Hand-over after the visit to the mining group's automation department.

They want an inspection robot that travels hung from a rail through conveyor galleries and pump rooms, in place of a walking patrol each shift. Their central workshop will build and look after 60 a year. Electronics must be exchangeable while the running gear stays on the rail.

**The line.** The rail is a GB/T 706 No. 10 I-beam: 100 high, 68 wide, 4.5 mm web, flange slope 1:6. It hangs by its upper flange. Bends go down to 1.5 m radius in plan and 4 m upright. Slopes reach 20 degrees and the steel is often damp. The robot should run at 0.5 m/s and stay put on a slope if power fails.

**Room.** At any position of the cameras, nothing may hang more than 700 mm below the rail's underside or reach more than 250 mm to either side of its centre. The charging bay takes 700 mm of length. The robot may weigh 65 kg.

**What it must sense.**
- Colour and thermal pictures, all round within 15 s, and from straight up to straight down. Dust and spray must be cleared from the colour camera's window without a visit.
- Air temperature, humidity, smoke, carbon monoxide, hydrogen sulphide, oxygen and methane.
- Speech both ways. Pictures and readings go over the site's 5G or Wi-Fi.

**Safety.** These galleries are not classed for firedamp, so no flameproof build is asked. If methane reaches 0.5 % all the same, the robot must stop, send the alarm and switch itself off completely. People walk beside the line, so it needs a stop button within reach and must notice obstacles.

**Supply and surroundings.** On-board supply is 25.6 V, as on their other battery equipment. It should patrol a level line for an hour and then recharge with nobody plugging it in. Protection is IP54, against coal dust and dripping water.

The designer's answer:

**Gripping a damp rail**

The hardest demand is 65 kg on 20 degrees of damp steel. The slope pulls with 65 × 9.81 × sin 20° = 218 N. I add 35 N for rolling resistance, an estimate, so climbing takes 253 N.

Driving the load wheels would be simplest, but their grip comes from weight: 65 × 9.81 × cos 20° × 0.3 = 180 N when damp. The robot would slide. A rack would climb anything, but it would have to follow every bend of every gallery. I choose two polyurethane wheels that pinch the web, so springs set the grip.

Each wheel is 125 mm across and sits in a carrier that slides on two 16 mm rods. An 84 N/mm spring, preloaded by 12 mm, pushes it in with 1010 N. The tyre works 101 mm above the rods and the bushes stand 73 mm apart, so friction eats part of the push. At 0.15 the tyre receives 1 / (1 + 2 × 0.15 × 101/73) = 0.7 of it. Dry, at 0.6, the pair grips with 2 × 1010 × 0.7 × 0.6 = 850 N. With the slides 3 mm further in, at their stops, the springs give 760 N. Damp, that is still 2 × 760 × 0.7 × 0.3 = 320 N.

Climbing needs 253/2 × 0.0625 = 7.9 N m a wheel. A 120 W brushless motor with a 35:1 planetary reducer gives 0.38 × 35 × 0.75 = 10 N m, and I rate it at 9.5. At 3,000 rpm the wheel turns at 86 rpm, which is 0.56 m/s. The spring-applied brake holds 0.6 × 35 = 21 N m at the wheel, against 6.8 needed. The wheel's shaft runs in two 6004 bearings of its own, so the reducer carries torque only. The upper bearing takes 707 × 45/20 = 1.6 kN.

Four acetal load wheels, 70 mm across, run on the lower flange with treads turned to its 1:6 slope. On a hill the weight hangs well below the drive line. With about 300 mm between them, 218 N tips the trolley with 65 N m. Over a wheelbase of 184 mm that would take 355 N off the downhill pair, which carries only 300 N. So four rollers wait 1 mm under the flange.

Two pivoted bogies would follow bends well, but they add joints. In a 1.5 m bend the web moves only 92² / (2 × 1500) = 2.8 mm sideways between the yokes. The slides' 3 mm follows that, and the guide rollers' 1.5 mm float shares the rest when the tyres are worn to 122 mm. One short, rigid trolley is enough while the tyres are new.

**Three tiers under the beam**

The electronics could hang beside the trolley to save height. But the cowls already reach 135 mm from the centre, and a 110 mm case outside them would use 245 of the 250 mm and roll the trolley. I hang everything below instead: trolley, a solid steel hanger, a flat body, then the head on a post.

From the trolley down to the head the load path is all steel. The hanger bolts to the 7.94 mm lid of a welded control case, and the case stands on a 9.53 mm frame plate that carries post, battery and covers. The covers carry only themselves and their fittings. The battery box sits behind the post, against the head's weight in front.

**A head that never winds up its cables**

Both cameras could share one housing in a fork, but the fork's bearings would then stand outside it. I put the cameras in two pods on one hollow shaft. They balance each other across the post, and both motors stay in the centre housing, which does not tilt.

Each axis has a size 17 stepper and a 48:1 worm set. A planetary reducer would be more efficient but would need a brake to hold the tilt without current. The worm's lead angle is atan(1/14) = 4.1 degrees, so it holds while friction stays above 0.07. Output is 0.32 × 48 × 0.28 = 4.3 N m; I rate it at 3. The pods weigh about 9 kg. If their centre of mass lay 20 mm off the shaft, they would ask for 1.8 N m.

Pan turns at 30 degrees a second without end, because a slip ring in the hollow spindle passes supply, data and two Ethernet links. The pod leads leave the tilt shaft through an eye in its side. Screw heads stop the tilt at 92 degrees each way. A small gear motor swings a rubber blade over the colour window.

**When the air turns bad**

Four gas cells look down through grilles in the battery box's floor. Methane gathers under the roof, at least 0.4 m above them, so a second methane sensor stands on the trolley, 0.47 m higher than the cells and just below the rail's top. Its lead shares the dock switch's plug, so there is no further one to part. At 0.5 % methane at either sensor, or if one of them fails, the gas board latches and drops the drive, brake and charging relays. The computer has 5 s to send the alarm; then the battery switches itself off inside its potting. The price is that someone must walk out and turn the isolator before the robot runs again. Each of the stop button's two contacts cuts both the drive and the brake supply, while the cameras stay on.

**Making sixty a year**

The two cowls are one shape turned round, so a single mould makes 120 a year in flame-retardant ABS. It asks for 1 degree of draft, and 3.5 degrees where its halves shut on each other. Tail, nose and visor are each needed only 60 times, and the two shells have inner flanges and ledges, so all three are sintered in nylon with 3 mm walls.

Case, box, sensor brackets and hoods are laser-cut steel, bent or welded. The head housing is ductile iron, sand-cast round one core, because it joins two crossed bearing axes in a closed shell. Spine and drive carriers are milled; shafts, hubs and worms are turned. Motors, bearings, seals, cameras, sensors and battery are bought.

**Leads, assembly and service**

Trolley, nose, tail and head plug into M12 sockets on the case; the isolator's lead passes a gland. The lid's six inner leads lie in loops, so it can be held 150 mm up while they are connected. The trolley leads have slack for the clamp slides.

Case, covers, post, battery and box go together first, then lid, hanger and trolley, and the head last. The robot is fed onto the rail's end with the springs backed off. Four screws and six plugs part the body from the trolley, which stays on the rail. Hatches reach the router, the head's plug, and the battery's plug and fuse.

**Against the note**

- **Slope and grip:** met by calculation, 320 N at the worst clamp position against 253 N. Wet coal dust may be slipperier than 0.3, so this is to be tested.
- **Speed and holding:** speed met, 0.56 m/s against 0.5; holding missed. The brakes give three times the torque needed, but they rest on the same grip, which is to be tested. If the tyres slip, 65 kg runs down towards people, so a spring-applied brake must also grip the rail itself when power fails or a sensor on a load wheel shows a slide. Its place among the wheels and its force on wet coal dust have to be worked out, and its weight comes off the 6 kg left.
- **Bends:** upright ones met, using 0.4 mm of the 1 mm roller gap. Those in plan are met with new tyres, 2.8 mm of the 4.5 that slides and guide rollers give together. Tyres worn to 122 mm need 4.3, and the rail's width tolerance can eat the last 0.2, so the diameter at which they are changed has to be worked out again before release.
- **Room:** met. The lowest sweep is 596 of the 700 mm below the rail, the head swings 203 of the 250 mm to each side, and the length is 590 of the bay's 700 mm.
- **Mass:** to be weighed. My estimate is 59 kg; the steel pods and plates are heavy.
- **Views:** met all round and downward, with one turn in 12 of the 15 s. Missed in part straight up: the tilt reaches 90 degrees, but the body or the trolley's cowls hide some of the picture at any pan. Is a slanting view of the roof from further along the line enough for the group, or must fixed cameras look up from the tail, the colour one with its own wiper? Wiping is to be tested.
- **Sensors, obstacle detection, speech and radio:** fitted, to be tested on site.
- **Methane shutdown:** to be tested with gas, at the box and under the roof.
- **Stop button:** fitted under the tail, 311 mm below the rail. Whether people reach it depends on the rail's height, so the need counts as missed until the group names that. Where they cannot, the tail needs a pull-cord switch that hangs lower, but no more than 700 mm below the rail. If the cord's end is still too high, the group must choose between a longer cord and a lower rail.
- **Supply:** 25.6 V, met. The battery holds 25.6 × 8 = 205 Wh against an estimated 75 W on the level, so an hour is likely but to be tested. Charging is inductive, and at 3 A a full charge takes 2.7 h. That it starts with nobody there isn't shown yet: the bay's sender is not in the model, and must be matched to the receiver in the tail and tried with it.
- **IP54:** to be tested. The cowls are open below, so the gear motors must be bought to that rating.
- **Exchange on the rail:** met, but body and head together weigh over 30 kg by my estimate, so they need a lift under them.

Two places are tight. The hoods pass 3.9 mm under the box's screw heads, and the spring cups have 1.3 mm of wall under their thread, so their lock screws have soft tips and are set finger-tight.

**Still to be drawn**

The model below has none of these changes yet.

1. Rail brake: no release without it.
2. Rail height: ask now; a pull cord, if needed, also holds up release.
3. Roof view: ask the group now; release waits for the answer, and for the cameras if they are wanted.
4. Tyre change: work out the diameter again before release.
5. Bay's sender: choose one to match the receiver, then try the two together.

design.py (build123d, millimetres) builds the pieces and their assembly, and ends with product, the parts list, where each made piece names the folder of its shop programs. Its other words: bodies: what moves as one, the first standing still; joins: how the copies of a body hold; joints: a tree, each at 0 in the pose drawn; stops: copies that meet at the end of a range; couples: gears, screws, belts and cables; springs: their two ends; cables: drawn only; order: each copy with the way it comes from, and how far; show: about six seconds of the product at work; stands: false if it is held, hung or bolted down; mounted: what a wall, door or bench holds; bends: pressed aside as the other moves; yearly: how many are made in a year; spec: the ratings, loads, sizes and flows of such a product; drives: what moves each axis; tools: tool points with their payload; unit: two parts of one bought reducer or screw; tolerances: datums, sizes and fits that matter, by piece. Part 1 of 6:

FILE: design.py
"""Rail-hung mine inspection robot: drive trolley, body with battery box, and a pan-tilt head with two camera pods."""

import functools
import itertools
import math
from typing import NamedTuple

from build123d import *


# ---------------------------------------------------------------- ways to draw

UP, DOWN, FORE, AFT, FAR, NEAR = (0, 0, 1), (0, 0, -1), (1, 0, 0), (-1, 0, 0), (0, 1, 0), (0, -1, 0)
BOTH = (-1, 1)
BASE = (Align.CENTER, Align.CENTER, Align.MIN)
LEAD_IN = 0.5  # chamfer of bores, spigots and shaft ends
PITCH = {2: 0.4, 3: 0.5, 4: 0.7, 5: 0.8, 6: 1, 8: 1.25, 12: 1.5, 16: 1.5}
CLEAR = {2: 2.4, 3: 3.4, 4: 4.5, 5: 5.5, 6: 6.6, 8: 9}
SUNK_HEAD = {2: 4.48, 3: 6.72, 4: 8.96, 5: 11.2, 6: 13.44, 8: 17.92}  # ISO 10642


class Holes(NamedTuple):
    """Like holes that start at these spots, on a face that looks toward out."""

    spots: list
    out: tuple
    d: float
    depth: float
    kind: str = "drilled"  # or "tapped", "reamed"
    blind: bool = False
    sink: float = 0  # countersink's diameter

    @property
    def core(self):
        """A tapped hole's drill: its diameter and how deep it goes."""
        return math.ceil(round(self.d - PITCH[self.d], 2) * 10) / 10, self.depth + 2 * PITCH[self.d] * self.blind

    @property
    def middles(self):
        """Points on the holes' axes, half way in."""
        return [list(Vector(spot) - Vector(self.out) * self.depth / 2) for spot in self.spots]

    def places(self, lift=0):
        """Where screws stand whose heads bear so far above the face."""
        return [facing(Vector(spot) + Vector(self.out) * lift, self.out) for spot in self.spots]


def facing(spot, out):
    """A place whose z points toward out."""
    return Plane(origin=spot, z_dir=out).location


def drill(*patterns):
    for holes in patterns:
        with Locations(*holes.places()):
            Cylinder(holes.d / 2, holes.depth, align=(Align.CENTER, Align.CENTER, Align.MAX), mode=Mode.SUBTRACT)
            if holes.kind == "tapped" and holes.blind:
                Cylinder(holes.core[0] / 2, holes.core[1], align=(Align.CENTER, Align.CENTER, Align.MAX), mode=Mode.SUBTRACT)
            if holes.sink:
                Cone(holes.d / 2, holes.sink / 2, (holes.sink - holes.d) / 2, align=(Align.CENTER, Align.CENTER, Align.MAX), mode=Mode.SUBTRACT)


def corners(x, y, z, about=0):
    """Four spots round x = about."""
    return [(about + i * x, j * y, z) for i in BOTH for j in BOTH]


def ring_of(radius, count, z, start=45):
    return [(radius * math.cos(math.radians(a)), radius * math.sin(math.radians(a)), z) for a in (start + k * 360 / count for k in range(count))]


def mirrored(half):
    """A whole outline from its half with positive first coordinates."""
    return [*half, *((-p[0], *p[1:]) for p in reversed(half))]


def lengthwise(half):
    """A whole outline from its half with second coordinates of one sign."""
    return [*half, *((p[0], -p[1], *p[2:]) for p in reversed(half))]


def outline(points, plane=Plane.XY):
    """A closed sketch through (u, v) or (u, v, corner radius)."""
    with BuildSketch(plane) as sketch:
        with BuildLine():
            Polyline(*[p[:2] for p in points], close=True)
        make_face()
        for u, v, radius in (p for p in points if len(p) > 2 and p[2] > 0):
            fillet(sketch.vertices().sort_by_distance((u, v, 0))[0], radius)
    return sketch.sketch


def prism(points, plane, start, end, mode=Mode.ADD):
    """Extrudes an outline on the plane from start to end along the plane's normal."""
    extrude(outline(points, plane.offset(start)), amount=end - start, dir=plane.z_dir, mode=mode)


def slab(length, width, radius, low, high, at=(0, 0), mode=Mode.ADD, plane=Plane.XY):
    """Extrudes a rectangle with round corners."""
    prism([(at[0] + i * length / 2, at[1] + j * width / 2, radius) for i, j in ((1, 1), (-1, 1), (-1, -1), (1, -1))], plane, low, high, mode)


def plan(size, radius, z):
    return outline(mirrored([(size[0] / 2, -size[1] / 2, radius), (size[0] / 2, size[1] / 2, radius)]), Plane.XY.offset(z))


def rod(d, low, high, at=(0, 0), mode=Mode.ADD, plane=Plane.XY):
    with Locations(plane.location * Pos(*at, low)):
        Cylinder(d / 2, high - low, align=BASE, mode=mode)


def chamfered(points):
    """A half section (diameter, z) or (diameter, z, chamfer) as plain (radius, z) points."""
    flat, out = [Vector(p[0] / 2, p[1]) for p in points], []
    for k, p in enumerate(points):
        steps = [(flat[j] - flat[k]).normalized() * p[2] for j in (k - 1, (k + 1) % len(flat))] if len(p) > 2 else [Vector()]
        out += [((flat[k] + step).X, (flat[k] + step).Y) for step in steps]
    return out


def solid(outside):
    """Closes a half section along the axis."""
    return [(0, outside[0][1]), *outside, (0, outside[-1][1])]


def hollow(outside, inside):
    """Joins two half sections that both run upward."""
    return [*outside, *reversed(inside)]


def turned(points, mode=Mode.ADD):
    """Revolves a half section about Z."""
    revolve(outline(chamfered(points), Plane.XZ), Axis.Z, mode=mode)


def hexagon(across_flats, low, high, mode=Mode.ADD):
    prism([p[:2] for p in ring_of(across_flats / math.sqrt(3), 6, 0, 0)], Plane.XY, low, high, mode)


def folded(points, thickness, radius):
    """The section of a sheet that is folded leftward at each inner one of these points, which lie on its outer face."""
    ways = [(Vector(b) - Vector(a)).normalized() for a, b in zip(points, points[1:])]
    left = [Vector(-w.Y, w.X) * thickness for w in ways]
    inner = [Vector(p) + shift for p, shift in zip(points, [left[0], *(a + b for a, b in zip(left, left[1:])), left[-1]])]
    bent = lambda k: 0 < k < len(points) - 1
    return [*((*p, (radius + thickness) * bent(k)) for k, p in enumerate(points)), *reversed([(p.X, p.Y, radius * bent(k)) for k, p in enumerate(inner)])]


# ---------------------------------------------------------------- standard parts

CAP, BUTTON, SUNK, SET = "ISO4762", "ISO7380", "ISO10642", "ISO4026"
CAP_HEAD = {3: 5.5, 4: 7, 5: 8.5, 6: 10, 8: 13}
BUTTON_HEAD = {3: 5.7, 4: 7.6, 5: 9.5, 6: 10.5, 8: 14}
# bore, outside, width, inner ring's outside
BEARINGS = {"6202": (15, 35, 11, 21.4), "6004": (20, 42, 12, 27), "6005": (25, 47, 12, 32), "6805": (25, 37, 7, 28.8), "6800": (10, 19, 5, 12.9)}
GLAND_D, PORT_D, PORT_HOLE, PORT_AF, GLAND_THREAD = 12, 16, 16.3, 19, 8
# thread, across flats, height, bore
SMALL_GLAND, LARGE_GLAND = (GLAND_D, 14, 19, 6.6), (PORT_D, 18, 21, 9.4)
# IEC 61076-2 M12 connectors; heights count from the wall
COUPLING_D, COUPLING_IN, SOCKET_HIGH, GRIP_D, GRIP_START, GRIP_END, ELBOW_HIGH, ELBOW_ARM = 12, 7, 11, 14.5, 21, 46, 30, 29
FOAM_T, FOAM_SET, PANEL_T = 1.5, 1, 1.52  # a hatch's gasket, free and squeezed, and a light hatch
HATCH_R, HATCH_WINDOW_R = 6, 8
INSERT_D, INSERT_LONG = 4, 5.7  # inserts with a knurl of 4.4 are melted into holes of this size, and drawn without it
LIP_GRIP, SEAL_GRIP = 0.3, 0.15  # how much tighter a shaft seal is than its shaft and its seat
STUD = 6  # a male-female standoff's thread


@functools.cache
def make_screw(kind, d, length):
    tip = [(0, -length), (d, -length, 0.1 * d)]
    with BuildPart() as screw:
        if kind == CAP:
            top, key = d, 0.78 * d
            turned([*tip, (d, 0), (CAP_HEAD[d], 0), (CAP_HEAD[d], top, 0.1 * d), (0, top)])
        elif kind == SUNK:
            top, key = 0, 0.62 * d
            turned([*tip, (d, (d - SUNK_HEAD[d]) / 2), (SUNK_HEAD[d], 0), (0, 0)])
        elif kind == SET:
            top, key = 0, 0.5 * d
            turned([*tip, (d, 0), (0, 0)])
        else:
            top, key, head = 0.55 * d, 0.62 * d, BUTTON_HEAD[d]
            turned([*tip, (d, 0), (head, 0), (head, 0.2 * top), (0.87 * head, 0.55 * top), (0.66 * head, 0.85 * top), (0.45 * head, top), (0, top)])
        hexagon(key, top - (0.5 if kind in (CAP, SET) else 0.35) * d, top, Mode.SUBTRACT)
    return screw.part


def make_nut(d, across_flats, high, collar=0):
    with BuildPart() as nut:
        hexagon(across_flats, 0, high)
        if collar:
            turned([(0, high), (0.94 * across_flats, high), (0.94 * across_flats, high + collar, 0.7), (0, high + collar)])
        rod(d, 0, high + collar, mode=Mode.SUBTRACT)
    return nut.part


def make_ring(bore, outside, high):
    with BuildPart() as ring:
        turned([(bore, 0), (outside, 0), (outside, high), (bore, high)])
    return ring.part


def make_insert():
    return make_ring(3, INSERT_D + 2 * TIGHT, INSERT_LONG)


def make_pin(d, length):
    with BuildPart() as pin:
        turned([(0, 0), (d, 0, 0.1 * d), (d, length, 0.1 * d), (0, length)])
    return pin.part


def make_inner_ring(size):
    bore, _, width, shoulder = BEARINGS[size]
    return make_ring(bore, shoulder, width)


def make_outer_ring(size):
    _, outside, width, shoulder = BEARINGS[size]
    with BuildPart() as ring:
        turned([(shoulder + 0.1, 0), (outside, 0, 0.3), (outside, width, 0.3), (shoulder + 0.1, width)])
    return ring.part


def make_lip_seal(bore, outside, width):
    bore, outside = bore - LIP_GRIP, outside + SEAL_GRIP
    room = outside - bore
    section = [(0.9, 0), (1, 0.1), (1, 1), (0.72, 1), (0.72, 0.3), (0.35, 0.3), (0.35, 0.95), (0.22, 0.95), (0, 0.72), (0.2, 0.3), (0.2, 0)]
    with BuildPart() as seal:
        turned([(bore + across * room, along * width) for across, along in section])
    return seal.part


def make_cord_ring(size, radius, cord):
    """An O-ring as it lies in a rectangular groove."""
    with BuildPart() as seal:
        with BuildSketch(Plane.XZ):
            with Locations((size[0] / 2, 0)):
                Circle(cord / 2)
        sweep(path=plan(size, radius, 0).wire())
    return seal.part


class Key(NamedTuple):
    """A DIN 6885 A key on the +x side of a shaft."""

    shaft: float
    width: float
    length: float
    middle: float

    @property
    def floor(self):
        return self.shaft / 2 - (self.width + 1) / 2

    @property
    def roof(self):
        """How far from the axis the hub's keyway reaches."""
        return self.floor + self.width + 0.3


def key_seat(key, mode=Mode.SUBTRACT):
    with BuildSketch(Plane.YZ.offset(key.floor)) as seat:
        with Locations((0, key.middle)):
            SlotOverall(key.length, key.width, rotation=90)
    extrude(seat.sketch, amount=key.width, mode=mode)


def keyway(key, low, high):
    slab(key.roof, key.width, 0, low, high, (key.roof / 2, 0), Mode.SUBTRACT)


def make_key(key):
    with BuildPart() as bar:
        key_seat(key._replace(middle=0), Mode.ADD)
    return bar.part


def make_standoff(d, length, male=True):
    with BuildPart() as standoff:
        hexagon(CAP_HEAD[d] if d == 3 else 8, 0, length)
        if male:
            rod(d, -STUD, 0)
        rod(d, length - 10 if male else 0, length, mode=Mode.SUBTRACT)
    return standoff.part


def make_circlip(groove, thick):
    """DIN 471, as it sits in its groove."""
    outside = 1.3 * groove
    with BuildPart() as clip:
        rod(outside, 0, thick)
        slab(8.4, 3.4, 1, 0, thick, (0, -groove / 2 - 1.9))
        rod(groove, 0, thick, mode=Mode.SUBTRACT)
        slab(3.3, outside, 0, 0, thick, (0, -outside / 2), Mode.SUBTRACT)
        drill(Holes([(i * 2.9, -groove / 2 - 1.8, thick) for i in BOTH], UP, 1.5, thick))
    return clip.part


def make_gland(d, across_flats, high, bore):
    with BuildPart() as gland:
        turned(solid([(d, -GLAND_THREAD, LEAD_IN), (d, 0), (across_flats - 0.4, 0), (across_flats - 0.4, high, 2.5)]))
        hexagon(across_flats, 0, 4.6)
        hexagon(across_flats, 7, high - 5)
        rod(bore, -GLAND_THREAD, high, mode=Mode.SUBTRACT)
    return gland.part


def make_breather():
    with BuildPart() as breather:
        turned(solid([(PORT_D, -GLAND_THREAD, LEAD_IN), (PORT_D, 0), (PORT_AF - 1, 0), (PORT_AF - 1, 7, 1.5)]))
        hexagon(PORT_AF, 0, 4)
    return breather.part


def make_socket():
    """A panel socket; its leads come out of its hollow tail."""
    with BuildPart() as socket:
        turned(solid([(PORT_D, -GLAND_THREAD, LEAD_IN), (PORT_D, 0), (GRIP_D, 0), (GRIP_D, SOCKET_HIGH, LEAD_IN)]))
        hexagon(PORT_AF, 0, 3.5)
        rod(COUPLING_D, SOCKET_HIGH - COUPLING_IN, SOCKET_HIGH, mode=Mode.SUBTRACT)
        rod(COUPLING_D - 1, -GLAND_THREAD, 0, mode=Mode.SUBTRACT)
    return socket.part


def make_plug(angled=False):
    """A cable plug with its knurled coupling screw."""
    coupling = [(COUPLING_D, SOCKET_HIGH - COUPLING_IN, LEAD_IN), (COUPLING_D, SOCKET_HIGH), (GRIP_D, SOCKET_HIGH), (GRIP_D, GRIP_START, LEAD_IN), (GRIP_D - 2, GRIP_START)]
    with BuildPart() as plug:
        if angled:
            turned(solid([*coupling, (GRIP_D - 2, ELBOW_HIGH + 7, 1)]))
            rod(GRIP_D - 4, 0, ELBOW_ARM, (0, ELBOW_HIGH), plane=Plane.YZ)
        else:
            turned(solid([*coupling, (GRIP_D - 2, GRIP_END - 10), (GRIP_D - 6, GRIP_END)]))
    return plug.part


def hatch(size, holes):
    with BuildPart() as panel:
        slab(*size, HATCH_R, 0, holes.depth)
        drill(holes)
    return panel.part


def hatch_gasket(size, window, holes):
    with BuildPart() as gasket:
        slab(*size, HATCH_R, 0, FOAM_T)
        slab(*window, HATCH_WINDOW_R, 0, FOAM_T, mode=Mode.SUBTRACT)
        drill(holes)
    return gasket.part


def make_module(size, *holes):
    """A boxed unit that stands on z = 0."""
    with BuildPart() as module:
        slab(size[0], size[1], 3, 0, size[2])
        chamfer(module.edges().group_by(Axis.Z)[-1], 1)
        drill(*holes)
    return module.part


def make_board(size, *holes):
    with BuildPart() as board:
        slab(*size, BOARD_R, 0, BOARD_T)
        drill(*holes)
    return board.part


# ---------------------------------------------------------------- rail: GB/T 706 No. 10 I-beam

RAIL_Z = 563  # its underside, above the lowest edge of the head
RAIL_HIGH, RAIL_WIDE, RAIL_WEB, RAIL_FLANGE, RAIL_SLOPE, RAIL_ROOT_R, RAIL_TOE_R = 100, 68, 4.5, 7.6, 1 / 6, 6.5, 3.3
RAIL_ENDS, RAIL_SCREW_Y = (-490, 630), 17  # a short length of the line
STOP_T, STOP_R, STOP_FOOT, STOP_DROP, STOP_WIDE, STOP_SCREW_X = 7.94, 12, 46, 40, 54, 32
BUFFER_D, BUFFER_LONG, BUFFER_Z, BUFFER_STUD = 25, 25, -26, 18
STOP_XS = (RAIL_ENDS[0] + STOP_FOOT + 6, RAIL_ENDS[1] - STOP_FOOT - 6)
STOP_PATH = [(STOP_FOOT, 0), (0, 0), (0, -STOP_DROP)]
STOP_HOLES = Holes([(STOP_SCREW_X, j * RAIL_SCREW_Y, -STOP_T) for j in BOTH], DOWN, CLEAR[6], STOP_T)
BUFFER_HOLE = Holes([(0, 0, BUFFER_Z)], AFT, CLEAR[6], STOP_T)
TAG_X, TAG_REACH, TAG_ARM_WIDE, TAG_ARM_END, TAG_ARM_T, TAG_D, TAG_T = 143, 158, 46, 56, 4.76, 50, 3
TAG_ARM_HOLES = Holes([(0, j * RAIL_SCREW_Y, TAG_ARM_T) for j in BOTH], UP, CLEAR[6], TAG_ARM_T)
TAG_TAP = Holes([(0, -TAG_REACH, 0)], DOWN, 5, TAG_ARM_T, "tapped")
RAIL_TAPS = [
    Holes([(x + way * STOP_SCREW_X, j * RAIL_SCREW_Y, 0) for x, way in zip(STOP_XS, BOTH) for j in BOTH], DOWN, 6, 8.5, "tapped"),
    Holes([(TAG_X, j * RAIL_SCREW_Y, RAIL_HIGH) for j in BOTH], UP, 6, 8.5, "tapped"),
]


def flange_top(y):
    return RAIL_FLANGE + ((RAIL_WIDE + RAIL_WEB) / 4 - y) * RAIL_SLOPE


def make_rail():
    toe, root = RAIL_WIDE / 2, RAIL_WEB / 2
    lower = [(toe, 0, 0), (toe, flange_top(toe), RAIL_TOE_R), (root, flange_top(root), RAIL_ROOT_R)]
    with BuildPart() as rail:
        prism(mirrored([*lower, *((y, RAIL_HIGH - z, r) for y, z, r in reversed(lower))]), Plane.YZ, *RAIL_ENDS)
        drill(*RAIL_TAPS)
    return rail.part


def make_end_stop():
    with BuildPart() as stop:
        prism(folded(STOP_PATH, STOP_T, STOP_R), Plane.XZ, -STOP_WIDE / 2, STOP_WIDE / 2)
        drill(STOP_HOLES, BUFFER_HOLE)
    return stop.part


def make_buffer():
    with BuildPart() as buffer:
        turned([(0, -BUFFER_STUD), (6, -BUFFER_STUD, LEAD_IN), (6, 0), (BUFFER_D, 0), (BUFFER_D, BUFFER_LONG, 2), (0, BUFFER_LONG)])
    return buffer.part


def make_tag_arm():
    with BuildPart() as arm:
        prism(mirrored([(TAG_ARM_WIDE / 2, -TAG_REACH), (TAG_ARM_WIDE / 2, RAIL_WIDE / 2, 4)]), Plane.XY, 0, TAG_ARM_T)
        rod(TAG_ARM_END, 0, TAG_ARM_T, (0, -TAG_REACH))
        drill(TAG_ARM_HOLES, TAG_TAP)
    return arm.part


# ---------------------------------------------------------------- trolley frame; heights count from the rail's underside

SIDE_FLOAT, UNDER_FLOAT = 1.5, 1  # of guide and under rollers, for the rail's tolerance and bends of 1.5 m in plan and 4 m upright
ROLLER_D, ROLLER_WIDE, ROLLER_GAP, ROLLER_STUD = 19, 11, 0.6, 14
SPINE_LONG, SPINE_WIDE, SPINE_TOP, SPINE_FOOT = 165, 44, -3, -52
ROD_D, ROD_X, ROD_Z, ROD_REACH = 16, 49, -34, 118
YOKE_T, YOKE_INNER, YOKE_OUTER, YOKE_SEAT, YOKE_BAR, YOKE_TOP, YOKE_R = 19.05, 58, 76, -6, -28, 58, 4.5
YOKE_X = (SPINE_LONG + YOKE_T) / 2
YOKE_FACE = YOKE_X + YOKE_T / 2
WHEEL_D, WHEEL_INNER, WHEEL_OUTER = 70, 10, 34
WHEEL_Y = (WHEEL_INNER + WHEEL_OUTER) / 2
AXLE_Z = flange_top(WHEEL_Y) + WHEEL_D / 2
AXLE_SPIGOT, AXLE_SPIGOT_LONG, AXLE_COLLAR, CIRCLIP_GROOVE, CIRCLIP_SLOT, CIRCLIP_T = 12, 12, 20, 14.3, 1.3, 1  # DIN 471, whose slot is 1.1 at least
SLIP, TIGHT, SNUG = 0.02, 0.02, 0.01  # a located fit's clearance, taken off the shaft; a press fit's interference; that of a bearing on a k5 seat
UNDER_X, JOINT_Y, JOINT_Z, DOWEL_Z = 70, 12, -41, -23
COWL_SCREW_Y, COWL_SCREW_ZS = 65, (-17, 15)
HANGER_D, HANGER_WAIST, HANGER_HEAD, HANGER_LONG, HANGER_SCREW, HANGER_PILOT, PILOT_LONG = 46, 38, 28, 110, 11, 16, 3
# The hanger is welded into its foot from both sides. Four screws and six plugs part the body from the trolley, which stays on the rail
HANGER_SPIGOT, HANGER_FOOT, HANGER_FOOT_T, HANGER_FOOT_SCREW = 36, (96, 56), 9.53, (37, 17)
# A brush of fine fibres on each yoke wipes the rail's underside and earths the robot
BRUSH, BRUSH_Y, BRUSH_TUFT, BRUSH_PRESS, BRUSH_SCREW = (6, 18), 26, (0.3, 12), 0.8, 4.5
BRUSH_AT, BRUSH_SCREW_Z, BRUSH_ROOT, BRUSH_TOP = ((YOKE_T + BRUSH[0]) / 2, BRUSH_Y), YOKE_BAR + 5, YOKE_BAR + 8, YOKE_BAR + 11

SPINE_ROD_SEATS = Holes([(i * ROD_X, -SPINE_WIDE / 2, ROD_Z) for i in BOTH], NEAR, ROD_D, SPINE_WIDE, "reamed")
SPINE_SET_TAPS = Holes([(i * ROD_X, 0, SPINE_FOOT) for i in BOTH], DOWN, 6, ROD_Z - ROD_D / 2 - SPINE_FOOT + 1, "tapped")
SPINE_ROLLER_TAPS = Holes([(i * UNDER_X, -SPINE_WIDE / 2, -UNDER_FLOAT - ROLLER_D / 2) for i in BOTH], NEAR, 8, SPINE_WIDE, "tapped")
SPINE_END_TAPS = [Holes([(i * SPINE_LONG / 2, j * JOINT_Y, JOINT_Z) for j in BOTH], (i, 0, 0), 8, 18, "tapped", True) for i in BOTH]
DOWEL_POSITION = 0.03  # the tolerance of the dowel holes in spine and yokes; those in the yokes are reamed so much over
SPINE_DOWELS = [Holes([(i * SPINE_LONG / 2, j * JOINT_Y, DOWEL_Z) for j in BOTH], (i, 0, 0), 6 - TIGHT, 12, "reamed", True) for i in BOTH]
SPINE_BOLTS = Holes(corners(HANGER_SCREW, HANGER_SCREW, SPINE_TOP), UP, CLEAR[8], SPINE_TOP - SPINE_FOOT)
SPINE_COUNTERBORES = SPINE_BOLTS._replace(d=15, depth=9, blind=True)
SPINE_RECESS = Holes([(0, 0, SPINE_FOOT)], DOWN, HANGER_PILOT, PILOT_LONG + 1, blind=True)
YOKE_BOLTS = Holes([(YOKE_T / 2, j * JOINT_Y, JOINT_Z) for j in BOTH], FORE, CLEAR[8], YOKE_T)
YOKE_DOWELS = Holes([(YOKE_T / 2, j * JOINT_Y, DOWEL_Z) for j in BOTH], FORE, 6 + DOWEL_POSITION, YOKE_T, "reamed")
YOKE_COWL_TAPS = Holes([(YOKE_T / 2, j * COWL_SCREW_Y, z) for j in BOTH for z in COWL_SCREW_ZS], FORE, 5, YOKE_T, "tapped")
YOKE_BRUSH_TAPS = Holes([(YOKE_T / 2, BRUSH_Y + j * BRUSH_SCREW, BRUSH_SCREW_Z) for j in BOTH], FORE, 4, 8, "tapped", True)
YOKE_ROLLER_TAPS = Holes([(0, j * (RAIL_WIDE / 2 + SIDE_FLOAT + ROLLER_D / 2), YOKE_BAR) for j in BOTH], DOWN, 8, YOKE_SEAT - YOKE_BAR, "tapped")
YOKE_AXLE_SEATS = [Holes([(0, j * YOKE_OUTER, AXLE_Z)], (0, j, 0), AXLE_SPIGOT, YOKE_OUTER - YOKE_INNER, "reamed", sink=13) for j in BOTH]
YOKE_EDGE = mirrored(
    [
        (SPINE_WIDE / 2 + 4, SPINE_FOOT - 3, 4), (SPINE_WIDE / 2 + 4, YOKE_BAR, 6), (YOKE_OUTER, YOKE_BAR, 6), (YOKE_OUTER, YOKE_TOP, 4), (YOKE_INNER, YOKE_TOP, YOKE_R),
        (YOKE_INNER, YOKE_SEAT, YOKE_R),
    ]
)


def make_spine():
    with BuildPart() as spine:
        slab(SPINE_LONG, SPINE_WIDE, 0, SPINE_FOOT, SPINE_TOP)
        drill(SPINE_ROD_SEATS, SPINE_SET_TAPS, SPINE_ROLLER_TAPS, *SPINE_END_TAPS, *SPINE_DOWELS, SPINE_BOLTS, SPINE_COUNTERBORES, SPINE_RECESS)
    return spine.part


def make_yoke():
    with BuildPart() as yoke:
        prism(YOKE_EDGE, Plane.YZ, -YOKE_T / 2, YOKE_T / 2)
        drill(YOKE_BOLTS, YOKE_DOWELS, YOKE_COWL_TAPS, YOKE_BRUSH_TAPS, YOKE_ROLLER_TAPS, *YOKE_AXLE_SEATS)
    return yoke.part


def make_earth_brush():
    with BuildPart() as brush:
        slab(*BRUSH, 1, YOKE_BAR, BRUSH_TOP, BRUSH_AT)
        slab(*BRUSH_TUFT, 0, BRUSH_ROOT, BRUSH_TOP, BRUSH_AT, Mode.SUBTRACT)
        drill(Holes(YOKE_BRUSH_TAPS.spots, AFT, CLEAR[4], BRUSH[0]))
    return brush.part


def make_brush_tuft():
    with BuildPart() as tuft:
        slab(*BRUSH_TUFT, 0, BRUSH_ROOT, BRUSH_PRESS, BRUSH_AT)
    return tuft.part


def make_roller_stud():
    with BuildPart() as stud:
        top = ROLLER_WIDE + 2 * ROLLER_GAP
        turned(
            [
                (0, -ROLLER_STUD), (8, -ROLLER_STUD, LEAD_IN), (8, 0), (14, 0), (14, ROLLER_GAP - 0.1), (10, ROLLER_GAP - 0.1), (10, top - ROLLER_GAP + 0.1),
                (14, top - ROLLER_GAP + 0.1), (14, top), (0, top),
            ]
        )
        hexagon(4, top - 4, top, Mode.SUBTRACT)
    return stud.part


def make_roller_ring():
    with BuildPart() as ring:
        turned([(10.06, ROLLER_GAP), (ROLLER_D, ROLLER_GAP, 0.3), (ROLLER_D, ROLLER_GAP + ROLLER_WIDE, 0.3), (10.06, ROLLER_GAP + ROLLER_WIDE)])
    return ring.part


# load wheel and axle: z counts outward from the rail's web; the tread has the flange's slope
WHEEL_BORE, WHEEL_SEAT, WHEEL_BEARING_WIDE, _ = BEARINGS["6202"]
WHEEL_RIB, WHEEL_FIT = 30, WHEEL_SEAT - 4 * TIGHT
WHEEL_OUTSIDE = [(WHEEL_D + 2 * (y - WHEEL_Y) * RAIL_SLOPE, y, 1) for y in (WHEEL_INNER, WHEEL_OUTER)]
WHEEL_INSIDE = [
    (WHEEL_FIT, WHEEL_INNER, LEAD_IN), (WHEEL_FIT, WHEEL_INNER + WHEEL_BEARING_WIDE), (WHEEL_RIB, WHEEL_INNER + WHEEL_BEARING_WIDE),
    (WHEEL_RIB, WHEEL_OUTER - WHEEL_BEARING_WIDE), (WHEEL_FIT, WHEEL_OUTER - WHEEL_BEARING_WIDE), (WHEEL_FIT, WHEEL_OUTER, LEAD_IN),
]
AXLE_TIP, AXLE_END = WHEEL_INNER - 3, YOKE_INNER + AXLE_SPIGOT_LONG
AXLE_OUTSIDE = [
    (WHEEL_BORE, AXLE_TIP, LEAD_IN), (WHEEL_BORE, WHEEL_OUTER), (AXLE_COLLAR, WHEEL_OUTER), (AXLE_COLLAR, YOKE_INNER), (AXLE_SPIGOT - SLIP, YOKE_INNER),
    (AXLE_SPIGOT - SLIP, AXLE_END, LEAD_IN),
]
AXLE_TAP = Holes([(0, 0, AXLE_END)], UP, 6, 15, "tapped", True)


def make_load_wheel():
    with BuildPart() as wheel:
        turned(hollow(WHEEL_OUTSIDE, WHEEL_INSIDE))
    return wheel.part


def make_wheel_axle():
    with BuildPart() as axle:
        turned(solid(AXLE_OUTSIDE))
        turned(
            [(CIRCLIP_GROOVE, WHEEL_INNER - CIRCLIP_SLOT), (AXLE_COLLAR, WHEEL_INNER - CIRCLIP_SLOT), (AXLE_COLLAR, WHEEL_INNER), (CIRCLIP_GROOVE, WHEEL_INNER)],
            Mode.SUBTRACT,
        )
        drill(AXLE_TAP)
    return axle.part


HANGER_OUTSIDE = [
    (HANGER_SPIGOT - 0.3, 4, LEAD_IN), (HANGER_SPIGOT - 0.3, HANGER_FOOT_T), (HANGER_D, HANGER_FOOT_T), (HANGER_D, HANGER_HEAD), (HANGER_WAIST, HANGER_HEAD + 12),
    (HANGER_WAIST, HANGER_LONG - HANGER_HEAD - 12), (HANGER_D, HANGER_LONG - HANGER_HEAD), (HANGER_D, HANGER_LONG, LEAD_IN), (HANGER_PILOT - 0.1, HANGER_LONG),
    (HANGER_PILOT - 0.1, HANGER_LONG + PILOT_LONG, LEAD_IN),
]
HANGER_TAPS = Holes(corners(HANGER_SCREW, HANGER_SCREW, HANGER_LONG), UP, 8, 18, "tapped", True)
HANGER_FOOT_BOLTS = Holes(corners(*HANGER_FOOT_SCREW, HANGER_FOOT_T), UP, CLEAR[8], HANGER_FOOT_T)


def make_hanger():
    with BuildPart() as hanger:
        turned(solid(HANGER_OUTSIDE))
        drill(HANGER_TAPS)
    return hanger.part


def make_hanger_foot():
    with BuildPart() as foot:
        slab(*HANGER_FOOT, 8, 0, HANGER_FOOT_T)
        rod(HANGER_SPIGOT, 0, HANGER_FOOT_T, mode=Mode.SUBTRACT)
        drill(HANGER_FOOT_BOLTS)
    return foot.part


# ---------------------------------------------------------------- travel drive, about the near wheel's axis

TYRE_D, TYRE_FOOT, TYRE_TOP, TYRE_EDGE, RIM_D, RIM_BORE, HUB_FOOT = 125, 53, 81, 1, 110, 101, 67
DRIVE_Y = (RAIL_WEB + TYRE_D) / 2
SHAFT_D, SHAFT_SEAT, SHAFT_BEARING_WIDE, _ = BEARINGS["6004"]
SHAFT_FOOT, SHAFT_COLLAR, SHAFT_TOP, SHAFT_SPAN = 16, 25, 80, 20
SHAFT_UPPER = SHAFT_FOOT + SHAFT_SPAN
SLEEVE_FOOT = SHAFT_UPPER + SHAFT_BEARING_WIDE
TOWER, TOWER_FOOT, TOWER_TOP, TOWER_SCREW, CARRIER_BACK = 52, 12, 50, 20, 28
LEG_INNER, LEG_OUTER, LEG_FOOT, LEG_TOP, CARRIER_R = 33, 65, -50, 26, 7
# Each slide floats so far each way: outward its bar meets the cup, and inward its sleeves meet the spine while the reducer is still 1.95 from the flange
CLAMP_TRAVEL = 3
LEG_RELIEF = 4  # the legs pass 8.75 from the flange's toe
# A greased sleeve in each leg holds its bushes 73 apart, against the tyre's overhang of 101, between two rod wipers
GUIDE_D, GUIDE_ENDS, BUSH_D, BUSH_LONG, ROD_WIPER = 25, (SPINE_WIDE / 2 + CLAMP_TRAVEL, 114), 18, 10, (ROD_D, 22, 3)
CAP_D, CAP_TOP, DRIVE_SEAL = 68, 56, (25, 35, 7)
REDUCER_RATIO, REDUCER_PILOT, REDUCER_FLANGE, REDUCER_FOOT, OUTPUT_D, OUTPUT_TOP = 35, 36, 8, -38, 12, 34
MOTOR_FOOT, BRAKE_D, BRAKE_FOOT, ENCODER_D, ENCODER_FOOT, MOTOR_LEAD_Z = -104, 46, -127, 40, -139, -96
HUB_KEY, OUTPUT_KEY = Key(SHAFT_D, 6, 12, 73), Key(OUTPUT_D, 4, 14, 25)
BAR_T, BAR_LONG, BAR_FOOT, BAR_TOP, BAR_SCREW_Z = 6.35, 136, -53, -5, -13
BAR_FACE = DRIVE_Y + CARRIER_BACK + BAR_T
BRIDGE_T, BRIDGE_BOSS, BRIDGE_ARM, LOCK_SCREW_LONG = 12.7, 46, 26, 20
# The lock screw bears on the cup's thread with an acetal tip. It is set finger-tight, 0.3 N m at most, and held by its nut
LOCK_TIP_D, LOCK_TIP_LONG = 3, 1.5
BRIDGE_END = ROD_X + BRIDGE_ARM / 2
# 84 N/mm: 1010 N as set, 760 N at the inward stop and 1260 N at the outward one. At a bush friction of 0.15 each tyre gets 70 % of that.
# The encoders' count between two position tags gives the tyres' rolling diameter: at 122, half of the inward float, the robot parks and calls for new ones.
SPRING_WIRE, SPRING_D, SPRING_FITTED, SPRING_FREE, SPRING_COILS = 4.8, 27.5, 43, 55, 5.5  # its ends are closed and ground
CUP_D, CUP_PITCH, CUP_BORE, CUP_END, CUP_RECESS, CUP_RECESS_DEEP, CUP_SOCKET = 33, 1.5, 28.5, 149, 24, 3, 10

CARRIER_EDGE = mirrored(
    [
        (LEG_INNER, TOWER_FOOT, CARRIER_R), (LEG_INNER, LEG_FOOT, 3), (LEG_OUTER, LEG_FOOT, 3), (LEG_OUTER, LEG_TOP, 14), (TOWER / 2, LEG_TOP, CARRIER_R),
        (TOWER / 2, TOWER_TOP),
    ]
)
CARRIER_GUIDE_SEATS = Holes([(i * ROD_X, -CARRIER_BACK, ROD_Z) for i in BOTH], NEAR, GUIDE_D, CARRIER_BACK + TOWER / 2 - LEG_RELIEF, "reamed", sink=GUIDE_D + 1)
GUIDE_LONG = GUIDE_ENDS[1] - GUIDE_ENDS[0]
WIPER_SEAT_Z = GUIDE_LONG / 2 - ROD_WIPER[2]
GUIDE_OUTSIDE = [(GUIDE_D + 2 * TIGHT, way * GUIDE_LONG / 2, LEAD_IN) for way in BOTH]
GUIDE_INSIDE = lengthwise([(ROD_WIPER[1], -GUIDE_LONG / 2, 0.3), (ROD_WIPER[1], -WIPER_SEAT_Z), (BUSH_D, -WIPER_SEAT_Z, LEAD_IN)])
CARRIER_BAR_TAPS = Holes([(i * ROD_X, -CARRIER_BACK, BAR_SCREW_Z) for i in BOTH], NEAR, 5, 12, "tapped", True)
CARRIER_BOLTS = Holes(corners(TOWER_SCREW, TOWER_SCREW, TOWER_TOP), UP, CLEAR[5], TOWER_TOP - TOWER_FOOT)
CARRIER_SEAT = Holes([(0, 0, TOWER_TOP)], UP, SHAFT_SEAT, TOWER_TOP - SHAFT_FOOT, "reamed", True, SHAFT_SEAT + 1)
CARRIER_PILOT = Holes([(0, 0, SHAFT_FOOT)], UP, REDUCER_PILOT, SHAFT_FOOT - TOWER_FOOT, "reamed")
CAP_OUTSIDE = [(SHAFT_SEAT - 0.05, SLEEVE_FOOT, 0.3), (SHAFT_SEAT - 0.05, TOWER_TOP), (CAP_D, TOWER_TOP), (CAP_D, CAP_TOP, LEAD_IN)]
CAP_INSIDE = [(31, SLEEVE_FOOT), (31, CAP_TOP - DRIVE_SEAL[2]), (DRIVE_SEAL[1], CAP_TOP - DRIVE_SEAL[2]), (DRIVE_SEAL[1], CAP_TOP, LEAD_IN)]
CAP_BOLTS = Holes(corners(TOWER_SCREW, TOWER_SCREW, CAP_TOP), UP, CLEAR[5], CAP_TOP - TOWER_TOP)
SHAFT_OUTSIDE = [
    (SHAFT_D + SNUG, SHAFT_FOOT, LEAD_IN), (SHAFT_D + SNUG, SHAFT_FOOT + SHAFT_BEARING_WIDE), (SHAFT_COLLAR, SHAFT_FOOT + SHAFT_BEARING_WIDE),
    (SHAFT_COLLAR, SHAFT_UPPER), (SHAFT_D + SNUG, SHAFT_UPPER), (SHAFT_D + SNUG, SLEEVE_FOOT), (SHAFT_D - SLIP, SLEEVE_FOOT + 1), (SHAFT_D - SLIP, SHAFT_TOP, LEAD_IN),
]
SHAFT_SOCKET = Holes([(0, 0, SHAFT_FOOT)], DOWN, OUTPUT_D, 24, "reamed", True, OUTPUT_D + 1)
SHAFT_TAP = Holes([(0, 0, SHAFT_TOP)], UP, 8, 15, "tapped", True)
SLEEVE_OUTSIDE = [(DRIVE_SEAL[0], SLEEVE_FOOT, LEAD_IN), (DRIVE_SEAL[0], HUB_FOOT, LEAD_IN)]
SLEEVE_INSIDE = [(SHAFT_D, SLEEVE_FOOT, 0.3), (SHAFT_D, HUB_FOOT, 0.3)]
RING_OUTSIDE, RING_INSIDE = ([(d, SHAFT_FOOT + SHAFT_BEARING_WIDE, 0.3), (d, SHAFT_UPPER, 0.3)] for d in (SHAFT_SEAT - 0.1, 36))
HUB_OUTSIDE, TYRE_OUTSIDE = [(RIM_D, TYRE_FOOT), (RIM_D, TYRE_TOP)], [(TYRE_D, TYRE_FOOT, TYRE_EDGE), (TYRE_D, TYRE_TOP, TYRE_EDGE)]
HUB_INSIDE = [(RIM_BORE, TYRE_FOOT, LEAD_IN), (RIM_BORE, HUB_FOOT), (SHAFT_D, HUB_FOOT, LEAD_IN), (SHAFT_D, TYRE_TOP, LEAD_IN)]
BAR_HOLES = [Holes([(i * ROD_X, -BAR_FACE, z) for i in BOTH], NEAR, d, BAR_T) for z, d in ((BAR_SCREW_Z, CLEAR[5]), (ROD_Z, GUIDE_D + 1))]
BRIDGE_EDGE = mirrored(
    [
        (BRIDGE_BOSS / 2, ROD_Z - BRIDGE_BOSS / 2, 3), (BRIDGE_BOSS / 2, ROD_Z - BRIDGE_ARM / 2, 6), (BRIDGE_END, ROD_Z - BRIDGE_ARM / 2, 8),
        (BRIDGE_END, ROD_Z + BRIDGE_ARM / 2, 8), (BRIDGE_BOSS / 2, ROD_Z + BRIDGE_ARM / 2, 6), (BRIDGE_BOSS / 2, ROD_Z + BRIDGE_BOSS / 2, 3),
    ]
)
BRIDGE_BOLTS = Holes([(i * ROD_X, -ROD_REACH - BRIDGE_T, ROD_Z) for i in BOTH], NEAR, CLEAR[8], BRIDGE_T, sink=SUNK_HEAD[8])
BRIDGE_THREAD = Holes([(0, -ROD_REACH - BRIDGE_T, ROD_Z)], NEAR, CUP_D, BRIDGE_T, "tapped")
BRIDGE_LOCK_TAP = Holes([(0, -ROD_REACH - BRIDGE_T / 2, ROD_Z + BRIDGE_BOSS / 2)], UP, 5, (BRIDGE_BOSS - CUP_D) / 2 + 1, "tapped")
CUP_MOUTH, CUP_FLOOR = BAR_FACE + CLAMP_TRAVEL, BAR_FACE + SPRING_FITTED
CUP_OUTSIDE = [(CUP_D, CUP_MOUTH, 1), (CUP_D, CUP_END, 1)]
CUP_INSIDE = [
    (CUP_BORE, CUP_MOUTH), (CUP_BORE, CUP_FLOOR), (CUP_SOCKET, CUP_FLOOR), (CUP_SOCKET, CUP_END - CUP_RECESS_DEEP), (CUP_RECESS, CUP_END - CUP_RECESS_DEEP),
    (CUP_RECESS, CUP_END, LEAD_IN),
]
ROD_OUTSIDE = [(ROD_D, -ROD_REACH, LEAD_IN), (ROD_D, ROD_REACH, LEAD_IN)]
ROD_TAPS = [Holes([(0, 0, way * ROD_REACH)], (0, 0, way), 8, 15, "tapped", True) for way in BOTH]
REDUCER_TAPS = Holes(corners(TOWER_SCREW, TOWER_SCREW, TOWER_FOOT), UP, 5, REDUCER_FLANGE, "tapped")


def make_drive_carrier():
    with BuildPart() as carrier:
        prism(CARRIER_EDGE, Plane.XZ, -TOWER / 2, CARRIER_BACK)
        slab(2 * LEG_OUTER, 2 * LEG_RELIEF, 0, LEG_FOOT, TOWER_FOOT, (0, TOWER / 2), Mode.SUBTRACT)
        drill(CARRIER_GUIDE_SEATS, CARRIER_BAR_TAPS, CARRIER_BOLTS, CARRIER_SEAT, CARRIER_PILOT)
    return carrier.part


def make_guide_sleeve():
    with BuildPart() as sleeve:
        turned(hollow(GUIDE_OUTSIDE, GUIDE_INSIDE))
    return sleeve.part


def make_bearing_cap():
    with BuildPart() as cap:
        turned(hollow(CAP_OUTSIDE, CAP_INSIDE))
        drill(CAP_BOLTS)
    return cap.part


def make_drive_shaft():
    with BuildPart() as shaft:
        turned(solid(SHAFT_OUTSIDE))
        drill(SHAFT_SOCKET, SHAFT_TAP)
        keyway(OUTPUT_KEY, SHAFT_FOOT, OUTPUT_TOP)
        key_seat(HUB_KEY)
    return shaft.part


def make_seal_sleeve():
    with BuildPart() as sleeve:
        turned(hollow(SLEEVE_OUTSIDE, SLEEVE_INSIDE))
    return sleeve.part


def make_drive_spacer():
    with BuildPart() as spacer:
        turned(hollow(RING_OUTSIDE, RING_INSIDE))
    return spacer.part


def make_wheel_hub():
    with BuildPart() as hub:
        turned(hollow(HUB_OUTSIDE, HUB_INSIDE))
        keyway(HUB_KEY, HUB_FOOT, TYRE_TOP)
    return hub.part


def make_tyre():
    with BuildPart() as tyre:
        turned(hollow(TYRE_OUTSIDE, HUB_OUTSIDE))
    return tyre.part


def make_pressure_bar():
    with BuildPart() as bar:
        slab(BAR_LONG, BAR_TOP - BAR_FOOT, 4, BAR_FACE - BAR_T, BAR_FACE, (0, (BAR_TOP + BAR_FOOT) / 2), plane=Plane.XZ)
        drill(*BAR_HOLES)
    return bar.part


def make_clamp_bridge():
    with BuildPart() as bridge:
        prism(BRIDGE_EDGE, Plane.XZ, ROD_REACH, ROD_REACH + BRIDGE_T)
        drill(BRIDGE_BOLTS, BRIDGE_THREAD, BRIDGE_LOCK_TAP)
    return bridge.part


def make_clamp_cup():
    with BuildPart() as cup:
        turned(hollow(CUP_OUTSIDE, CUP_INSIDE))
        hexagon(CUP_SOCKET + 0.1, CUP_FLOOR, CUP_END - CUP_RECESS_DEEP, Mode.SUBTRACT)
    return cup.part


def make_lock_screw():
    with BuildPart() as screw:
        add(make_screw(CAP, BRIDGE_LOCK_TAP.d, LOCK_SCREW_LONG - LOCK_TIP_LONG))
        rod(LOCK_TIP_D, -LOCK_SCREW_LONG, LOCK_TIP_LONG - LOCK_SCREW_LONG)
    return screw.part


def make_clamp_spring():
    return make_ring(SPRING_D - 2 * SPRING_WIRE, SPRING_D, SPRING_FITTED)


def make_guide_rod():
    with BuildPart() as guide:
        turned(solid(ROD_OUTSIDE))
        drill(*ROD_TAPS)
    return guide.part


def make_reducer_case():
    with BuildPart() as case:
        slab(TOWER, TOWER, 4, TOWER_FOOT - REDUCER_FLANGE, TOWER_FOOT)
        turned(
            solid(
                [(TOWER - 0.4, REDUCER_FOOT, 1), (TOWER - 0.4, TOWER_FOOT), (REDUCER_PILOT - SLIP, TOWER_FOOT), (REDUCER_PILOT - SLIP, TOWER_FOOT + PILOT_LONG, LEAD_IN)]
            )
        )
        turned(solid([(42, REDUCER_FOOT), (42, -6), (OUTPUT_D + 0.06, -6), (OUTPUT_D + 0.06, TOWER_FOOT + PILOT_LONG)]), Mode.SUBTRACT)
        drill(REDUCER_TAPS)
    return case.part


def make_reducer_output():
    with BuildPart() as output:
        turned(solid([(40, REDUCER_FOOT + 0.04), (40, -6.04), (OUTPUT_D - SLIP, -6.04), (OUTPUT_D - SLIP, OUTPUT_TOP - 1, LEAD_IN)]))
        key_seat(OUTPUT_KEY._replace(width=OUTPUT_KEY.width - SLIP), Mode.ADD)
        rod(9, REDUCER_FOOT, REDUCER_FOOT + 12, mode=Mode.SUBTRACT)
    return output.part


def make_motor_stator():
    with BuildPart() as stator:
        turned(solid([(TOWER - 0.4, MOTOR_FOOT, 1), (TOWER - 0.4, REDUCER_FOOT, 1)]))
        turned(
            solid([(8.06, MOTOR_FOOT), (8.06, MOTOR_FOOT + 8), (27, MOTOR_FOOT + 8), (27, REDUCER_FOOT - 8), (8.06, REDUCER_FOOT - 8), (8.06, REDUCER_FOOT)]),
            Mode.SUBTRACT,
        )
    return stator.part


def make_motor_rotor():
    with BuildPart() as rotor:
        turned(solid([(8, ENCODER_FOOT + 4), (8, MOTOR_FOOT + 9), (26, MOTOR_FOOT + 9), (26, REDUCER_FOOT - 9), (8, REDUCER_FOOT - 9), (8, REDUCER_FOOT + 11)]))
    return rotor.part


def make_motor_brake():
    with BuildPart() as brake:
        turned(
            hollow([(BRAKE_D, BRAKE_FOOT, 1), (BRAKE_D, MOTOR_FOOT - 7), (BRAKE_D - 3, MOTOR_FOOT - 7), (BRAKE_D - 3, MOTOR_FOOT)], [(9, BRAKE_FOOT), (9, MOTOR_FOOT)])
        )
    return brake.part


def make_motor_encoder():
    with BuildPart() as encoder:
        turned(solid([(ENCODER_D, ENCODER_FOOT, 2), (ENCODER_D, BRAKE_FOOT)]))
        rod(9, ENCODER_FOOT + 3, BRAKE_FOOT, mode=Mode.SUBTRACT)
    return encoder.part


# ---------------------------------------------------------------- raised sensor brackets, on the near cowl's ends

COWL_END = 123
STRAP_T, STRAP_R, STRAP_FOOT, STRAP_TOP, STRAP_YS = 4.76, 5, -28, 70, (-78, -50)
SHELF_Z = STRAP_TOP - STRAP_T
SHELF_INNER = COWL_END + 13
READER, READER_AT = (36, 72, 13), (153, -121)
SWITCH, SWITCH_AT = (24, 22, 12), (149, -131)
READER_SHELF, SWITCH_SHELF = (READER_AT[0] + READER[0] / 2, -156), (SWITCH_AT[0] + SWITCH[0] / 2 + 4, -142)  # each shelf's outer corner
CLIP_LOOP, CLIP_T, CLIP_WIDE, CLIP_REACH = 5, 1, 10, 11
READER_CLIP, SWITCH_CLIP = (163, -62), (156, -92)
TIE_T, TIE_WIDE, TIE_HEAD, TIE_Z, SENSOR_LEAD = 1, 3.6, 5, 21, 4.5
TIED_AT = (COWL_END + STRAP_T + SENSOR_LEAD / 2 + 0.1, STRAP_YS[0] + 3)
STRAP_BOLTS = Holes([(COWL_END + STRAP_T, -COWL_SCREW_Y, z) for z in COWL_SCREW_ZS], FORE, CLEAR[5], STRAP_T)
READER_TAPS = Holes([(0, j * 24, 0) for j in BOTH], DOWN, 3, 7, "tapped")
SWITCH_TAPS = Holes([(i * 7, 0, 0) for i in BOTH], DOWN, 3, 7, "tapped")
# Methane gathers under the roof, so a sensor for it stands on the switch's shelf; its inlet looks aft, out of the drip
METHANE, METHANE_AT, METHANE_LEAD = (36, 24, 22), (155, -111), 2.5
METHANE_TAPS = Holes([(0, j * 4.5, 0) for j in BOTH], DOWN, 3, 7, "tapped")
METHANE_INLET = Holes([(-METHANE[0] / 2, 0, METHANE[2] / 2)], AFT, 14, 1, blind=True)
METHANE_HOLES = Holes([(METHANE_AT[0], METHANE_AT[1] + y, STRAP_TOP) for _, y, _ in METHANE_TAPS.spots], UP, CLEAR[3], STRAP_T)
PLUG_AT, PLUG_WAY, PLUG_NUT, PLUG_LONG = (91, -121, -120), (4, 0, 3), 18, 66


def strap_path(shelf):
    return [(shelf[0], STRAP_TOP), (COWL_END, STRAP_TOP), (COWL_END, STRAP_FOOT)]


def shelf_holes(at, taps, clip):
    return [Holes([(at[0] + x, at[1] + y, STRAP_TOP) for x, y, _ in taps.spots], UP, CLEAR[3], STRAP_T), Holes([(*clip, SHELF_Z)], DOWN, CLEAR[5], STRAP_T)]

def sensor_bracket(shelf, holes):
    with BuildPart() as bracket:
        prism(folded(strap_path(shelf), STRAP_T, STRAP_R), Plane.XZ, -STRAP_YS[1], -STRAP_YS[0])
        prism([(SHELF_INNER, STRAP_YS[0]), (SHELF_INNER, shelf[1], 3), (*shelf, 3), (shelf[0], STRAP_YS[0])], Plane.XY, SHELF_Z, STRAP_TOP)
        drill(STRAP_BOLTS, *holes)
    return bracket.part


READER_HOLES, SWITCH_HOLES = shelf_holes(READER_AT, READER_TAPS, READER_CLIP), shelf_holes(SWITCH_AT, SWITCH_TAPS, SWITCH_CLIP)


def make_reader_bracket():
    return sensor_bracket(READER_SHELF, READER_HOLES)


def make_switch_bracket():
    with BuildPart() as bracket:
        add(mirror(sensor_bracket(SWITCH_SHELF, [*SWITCH_HOLES, METHANE_HOLES]), Plane.YZ, Mode.PRIVATE))
    return bracket.part


def make_cable_clip():
    """A P-clip; its loop runs along y."""
    with BuildPart() as clip:
        slab(CLIP_REACH + 6, CLIP_WIDE, 0, 0, 2 * CLIP_T, (3 - CLIP_REACH / 2, 0))
        rod(CLIP_LOOP + 2 * CLIP_T, -CLIP_WIDE / 2, CLIP_WIDE / 2, (-CLIP_REACH, CLIP_LOOP / 2 + CLIP_T + 0.1), plane=Plane.XZ)
        rod(CLIP_LOOP, -CLIP_WIDE / 2, CLIP_WIDE / 2, (-CLIP_REACH, CLIP_LOOP / 2 + CLIP_T + 0.1), Mode.SUBTRACT, Plane.XZ)
        rod(CLEAR[5], 0, 2 * CLIP_T, mode=Mode.SUBTRACT)
    return clip.part


def make_cable_tie():
    """Drawn tight round a sensor bracket and its lead."""
    far = TIED_AT[0] + SENSOR_LEAD / 2 + 0.1
    loop = [(COWL_END, STRAP_YS[0]), (far, STRAP_YS[0], 2), (far, TIED_AT[1] + 1, 2), (COWL_END + STRAP_T, STRAP_YS[1]), (COWL_END, STRAP_YS[1])]
    with BuildPart() as tie:
        extrude(offset(outline(loop), TIE_T, mode=Mode.PRIVATE), amount=TIE_WIDE / 2, both=True)
        slab(TIE_HEAD, TIE_HEAD, 0.5, -TIE_HEAD / 2, TIE_HEAD / 2, (COWL_END + STRAP_T, STRAP_YS[0] - TIE_HEAD / 2))
        prism(loop, Plane.XY, -TIE_HEAD, TIE_HEAD, Mode.SUBTRACT)
    return tie.part


def make_plug_nut():
    with BuildPart() as nut:
        turned(hollow([(12, 0, 1), (12, 7), (15, 7), (15, PLUG_NUT, 1)], [(5, 0), (5, PLUG_NUT)]))
        hexagon(14, 1, 6)
        hexagon(15, 9, PLUG_NUT - 2)
        rod(5, 0, PLUG_NUT, mode=Mode.SUBTRACT)
    return nut.part


def make_plug_grip():
    with BuildPart() as grip:
        turned(hollow([(14, PLUG_NUT + 0.8), (13, PLUG_LONG - 18), (9, PLUG_LONG - 15), (7.5, PLUG_LONG)], [(5, PLUG_NUT + 0.8), (5, PLUG_LONG)]))
    return grip.part


# ---------------------------------------------------------------- body frame and control case; heights count from the belly

WALL = 3  # of the printed covers
BOARD_T, BOARD_R = 1.6, 2
BELLY_Z, PAN_X = RAIL_Z - 284, 96
FRAME_T, FRAME_THREAD = 9.53, 7  # its tapped screw holes are blind, so they do not lead into the case
DECK = WALL + FRAME_T
FRAME_EDGE = lengthwise(
    [(-270, 60, 6), (-218, 60, 10), (-206, 72, 10), (-70, 72, 10), (-48, 98, 10), (-12, 98, 30), (25, 87, 30), (60, 83, 30), (135, 65, 20), (158, 50, 10)]
)
CASE_LONG, CASE_WIDE, CASE_T, CASE_R, CASE_LIP, LID_T, LID_R, WELD_GAP = 216, 110, 3.04, 3, 14, 7.94, 10, 0.1
LID_TOP = RAIL_Z + SPINE_FOOT - HANGER_LONG - BELLY_Z
CASE_TOP = LID_TOP - 2 * LID_T
LID_SIZE = (CASE_LONG + 2 * CASE_LIP, CASE_WIDE + 2 * CASE_LIP)
LID_SPOTS = [(i * (CASE_LONG + CASE_LIP) / 4, j * (CASE_WIDE + CASE_LIP) / 2) for i in range(-2, 3) for j in (-1, 0, 1) if j or abs(i) == 2]
CASE_PATH = [(CASE_LONG / 2, WELD_GAP / 2), (CASE_LONG / 2, CASE_WIDE / 2), (-CASE_LONG / 2, CASE_WIDE / 2), (-CASE_LONG / 2, WELD_GAP / 2)]
LID_CORD, LID_GROOVE, LID_GROOVE_R, LID_GROOVE_WIDE, LID_GROOVE_DEEP = 2, (CASE_LONG, CASE_WIDE), 8, 2.7, 1.55
PORT_Y, PORT_ZS, SIDE_PORT_X = 26, (42, 89), -80
CASE_PORTS = [Holes([(i * CASE_LONG / 2, PORT_Y, z) for z in PORT_ZS], (i, 0, 0), PORT_HOLE, CASE_T) for i in BOTH]
SIDE_PORT = Holes([(SIDE_PORT_X, CASE_WIDE / 2, PORT_ZS[1])], FAR, PORT_HOLE, CASE_T)  # far side: the charger's lead; near side: a breather
FLANGE_WINDOW = (CASE_LONG - 2 * CASE_T, CASE_WIDE - 2 * CASE_T, 6)
FLANGE_TAPS = Holes([(x, y, CASE_TOP + LID_T) for x, y in LID_SPOTS], UP, 6, LID_T, "tapped")
LID_BOLTS = Holes([(x, y, LID_TOP) for x, y in LID_SPOTS], UP, CLEAR[6], LID_T)
LID_HANGER_TAPS = Holes(corners(*HANGER_FOOT_SCREW, LID_TOP), UP, 8, LID_T, "tapped")
MOTOR_PORT, ENCODER_PORT, SENSOR_PORT = (78, -10), (74, 16), (94, -32)
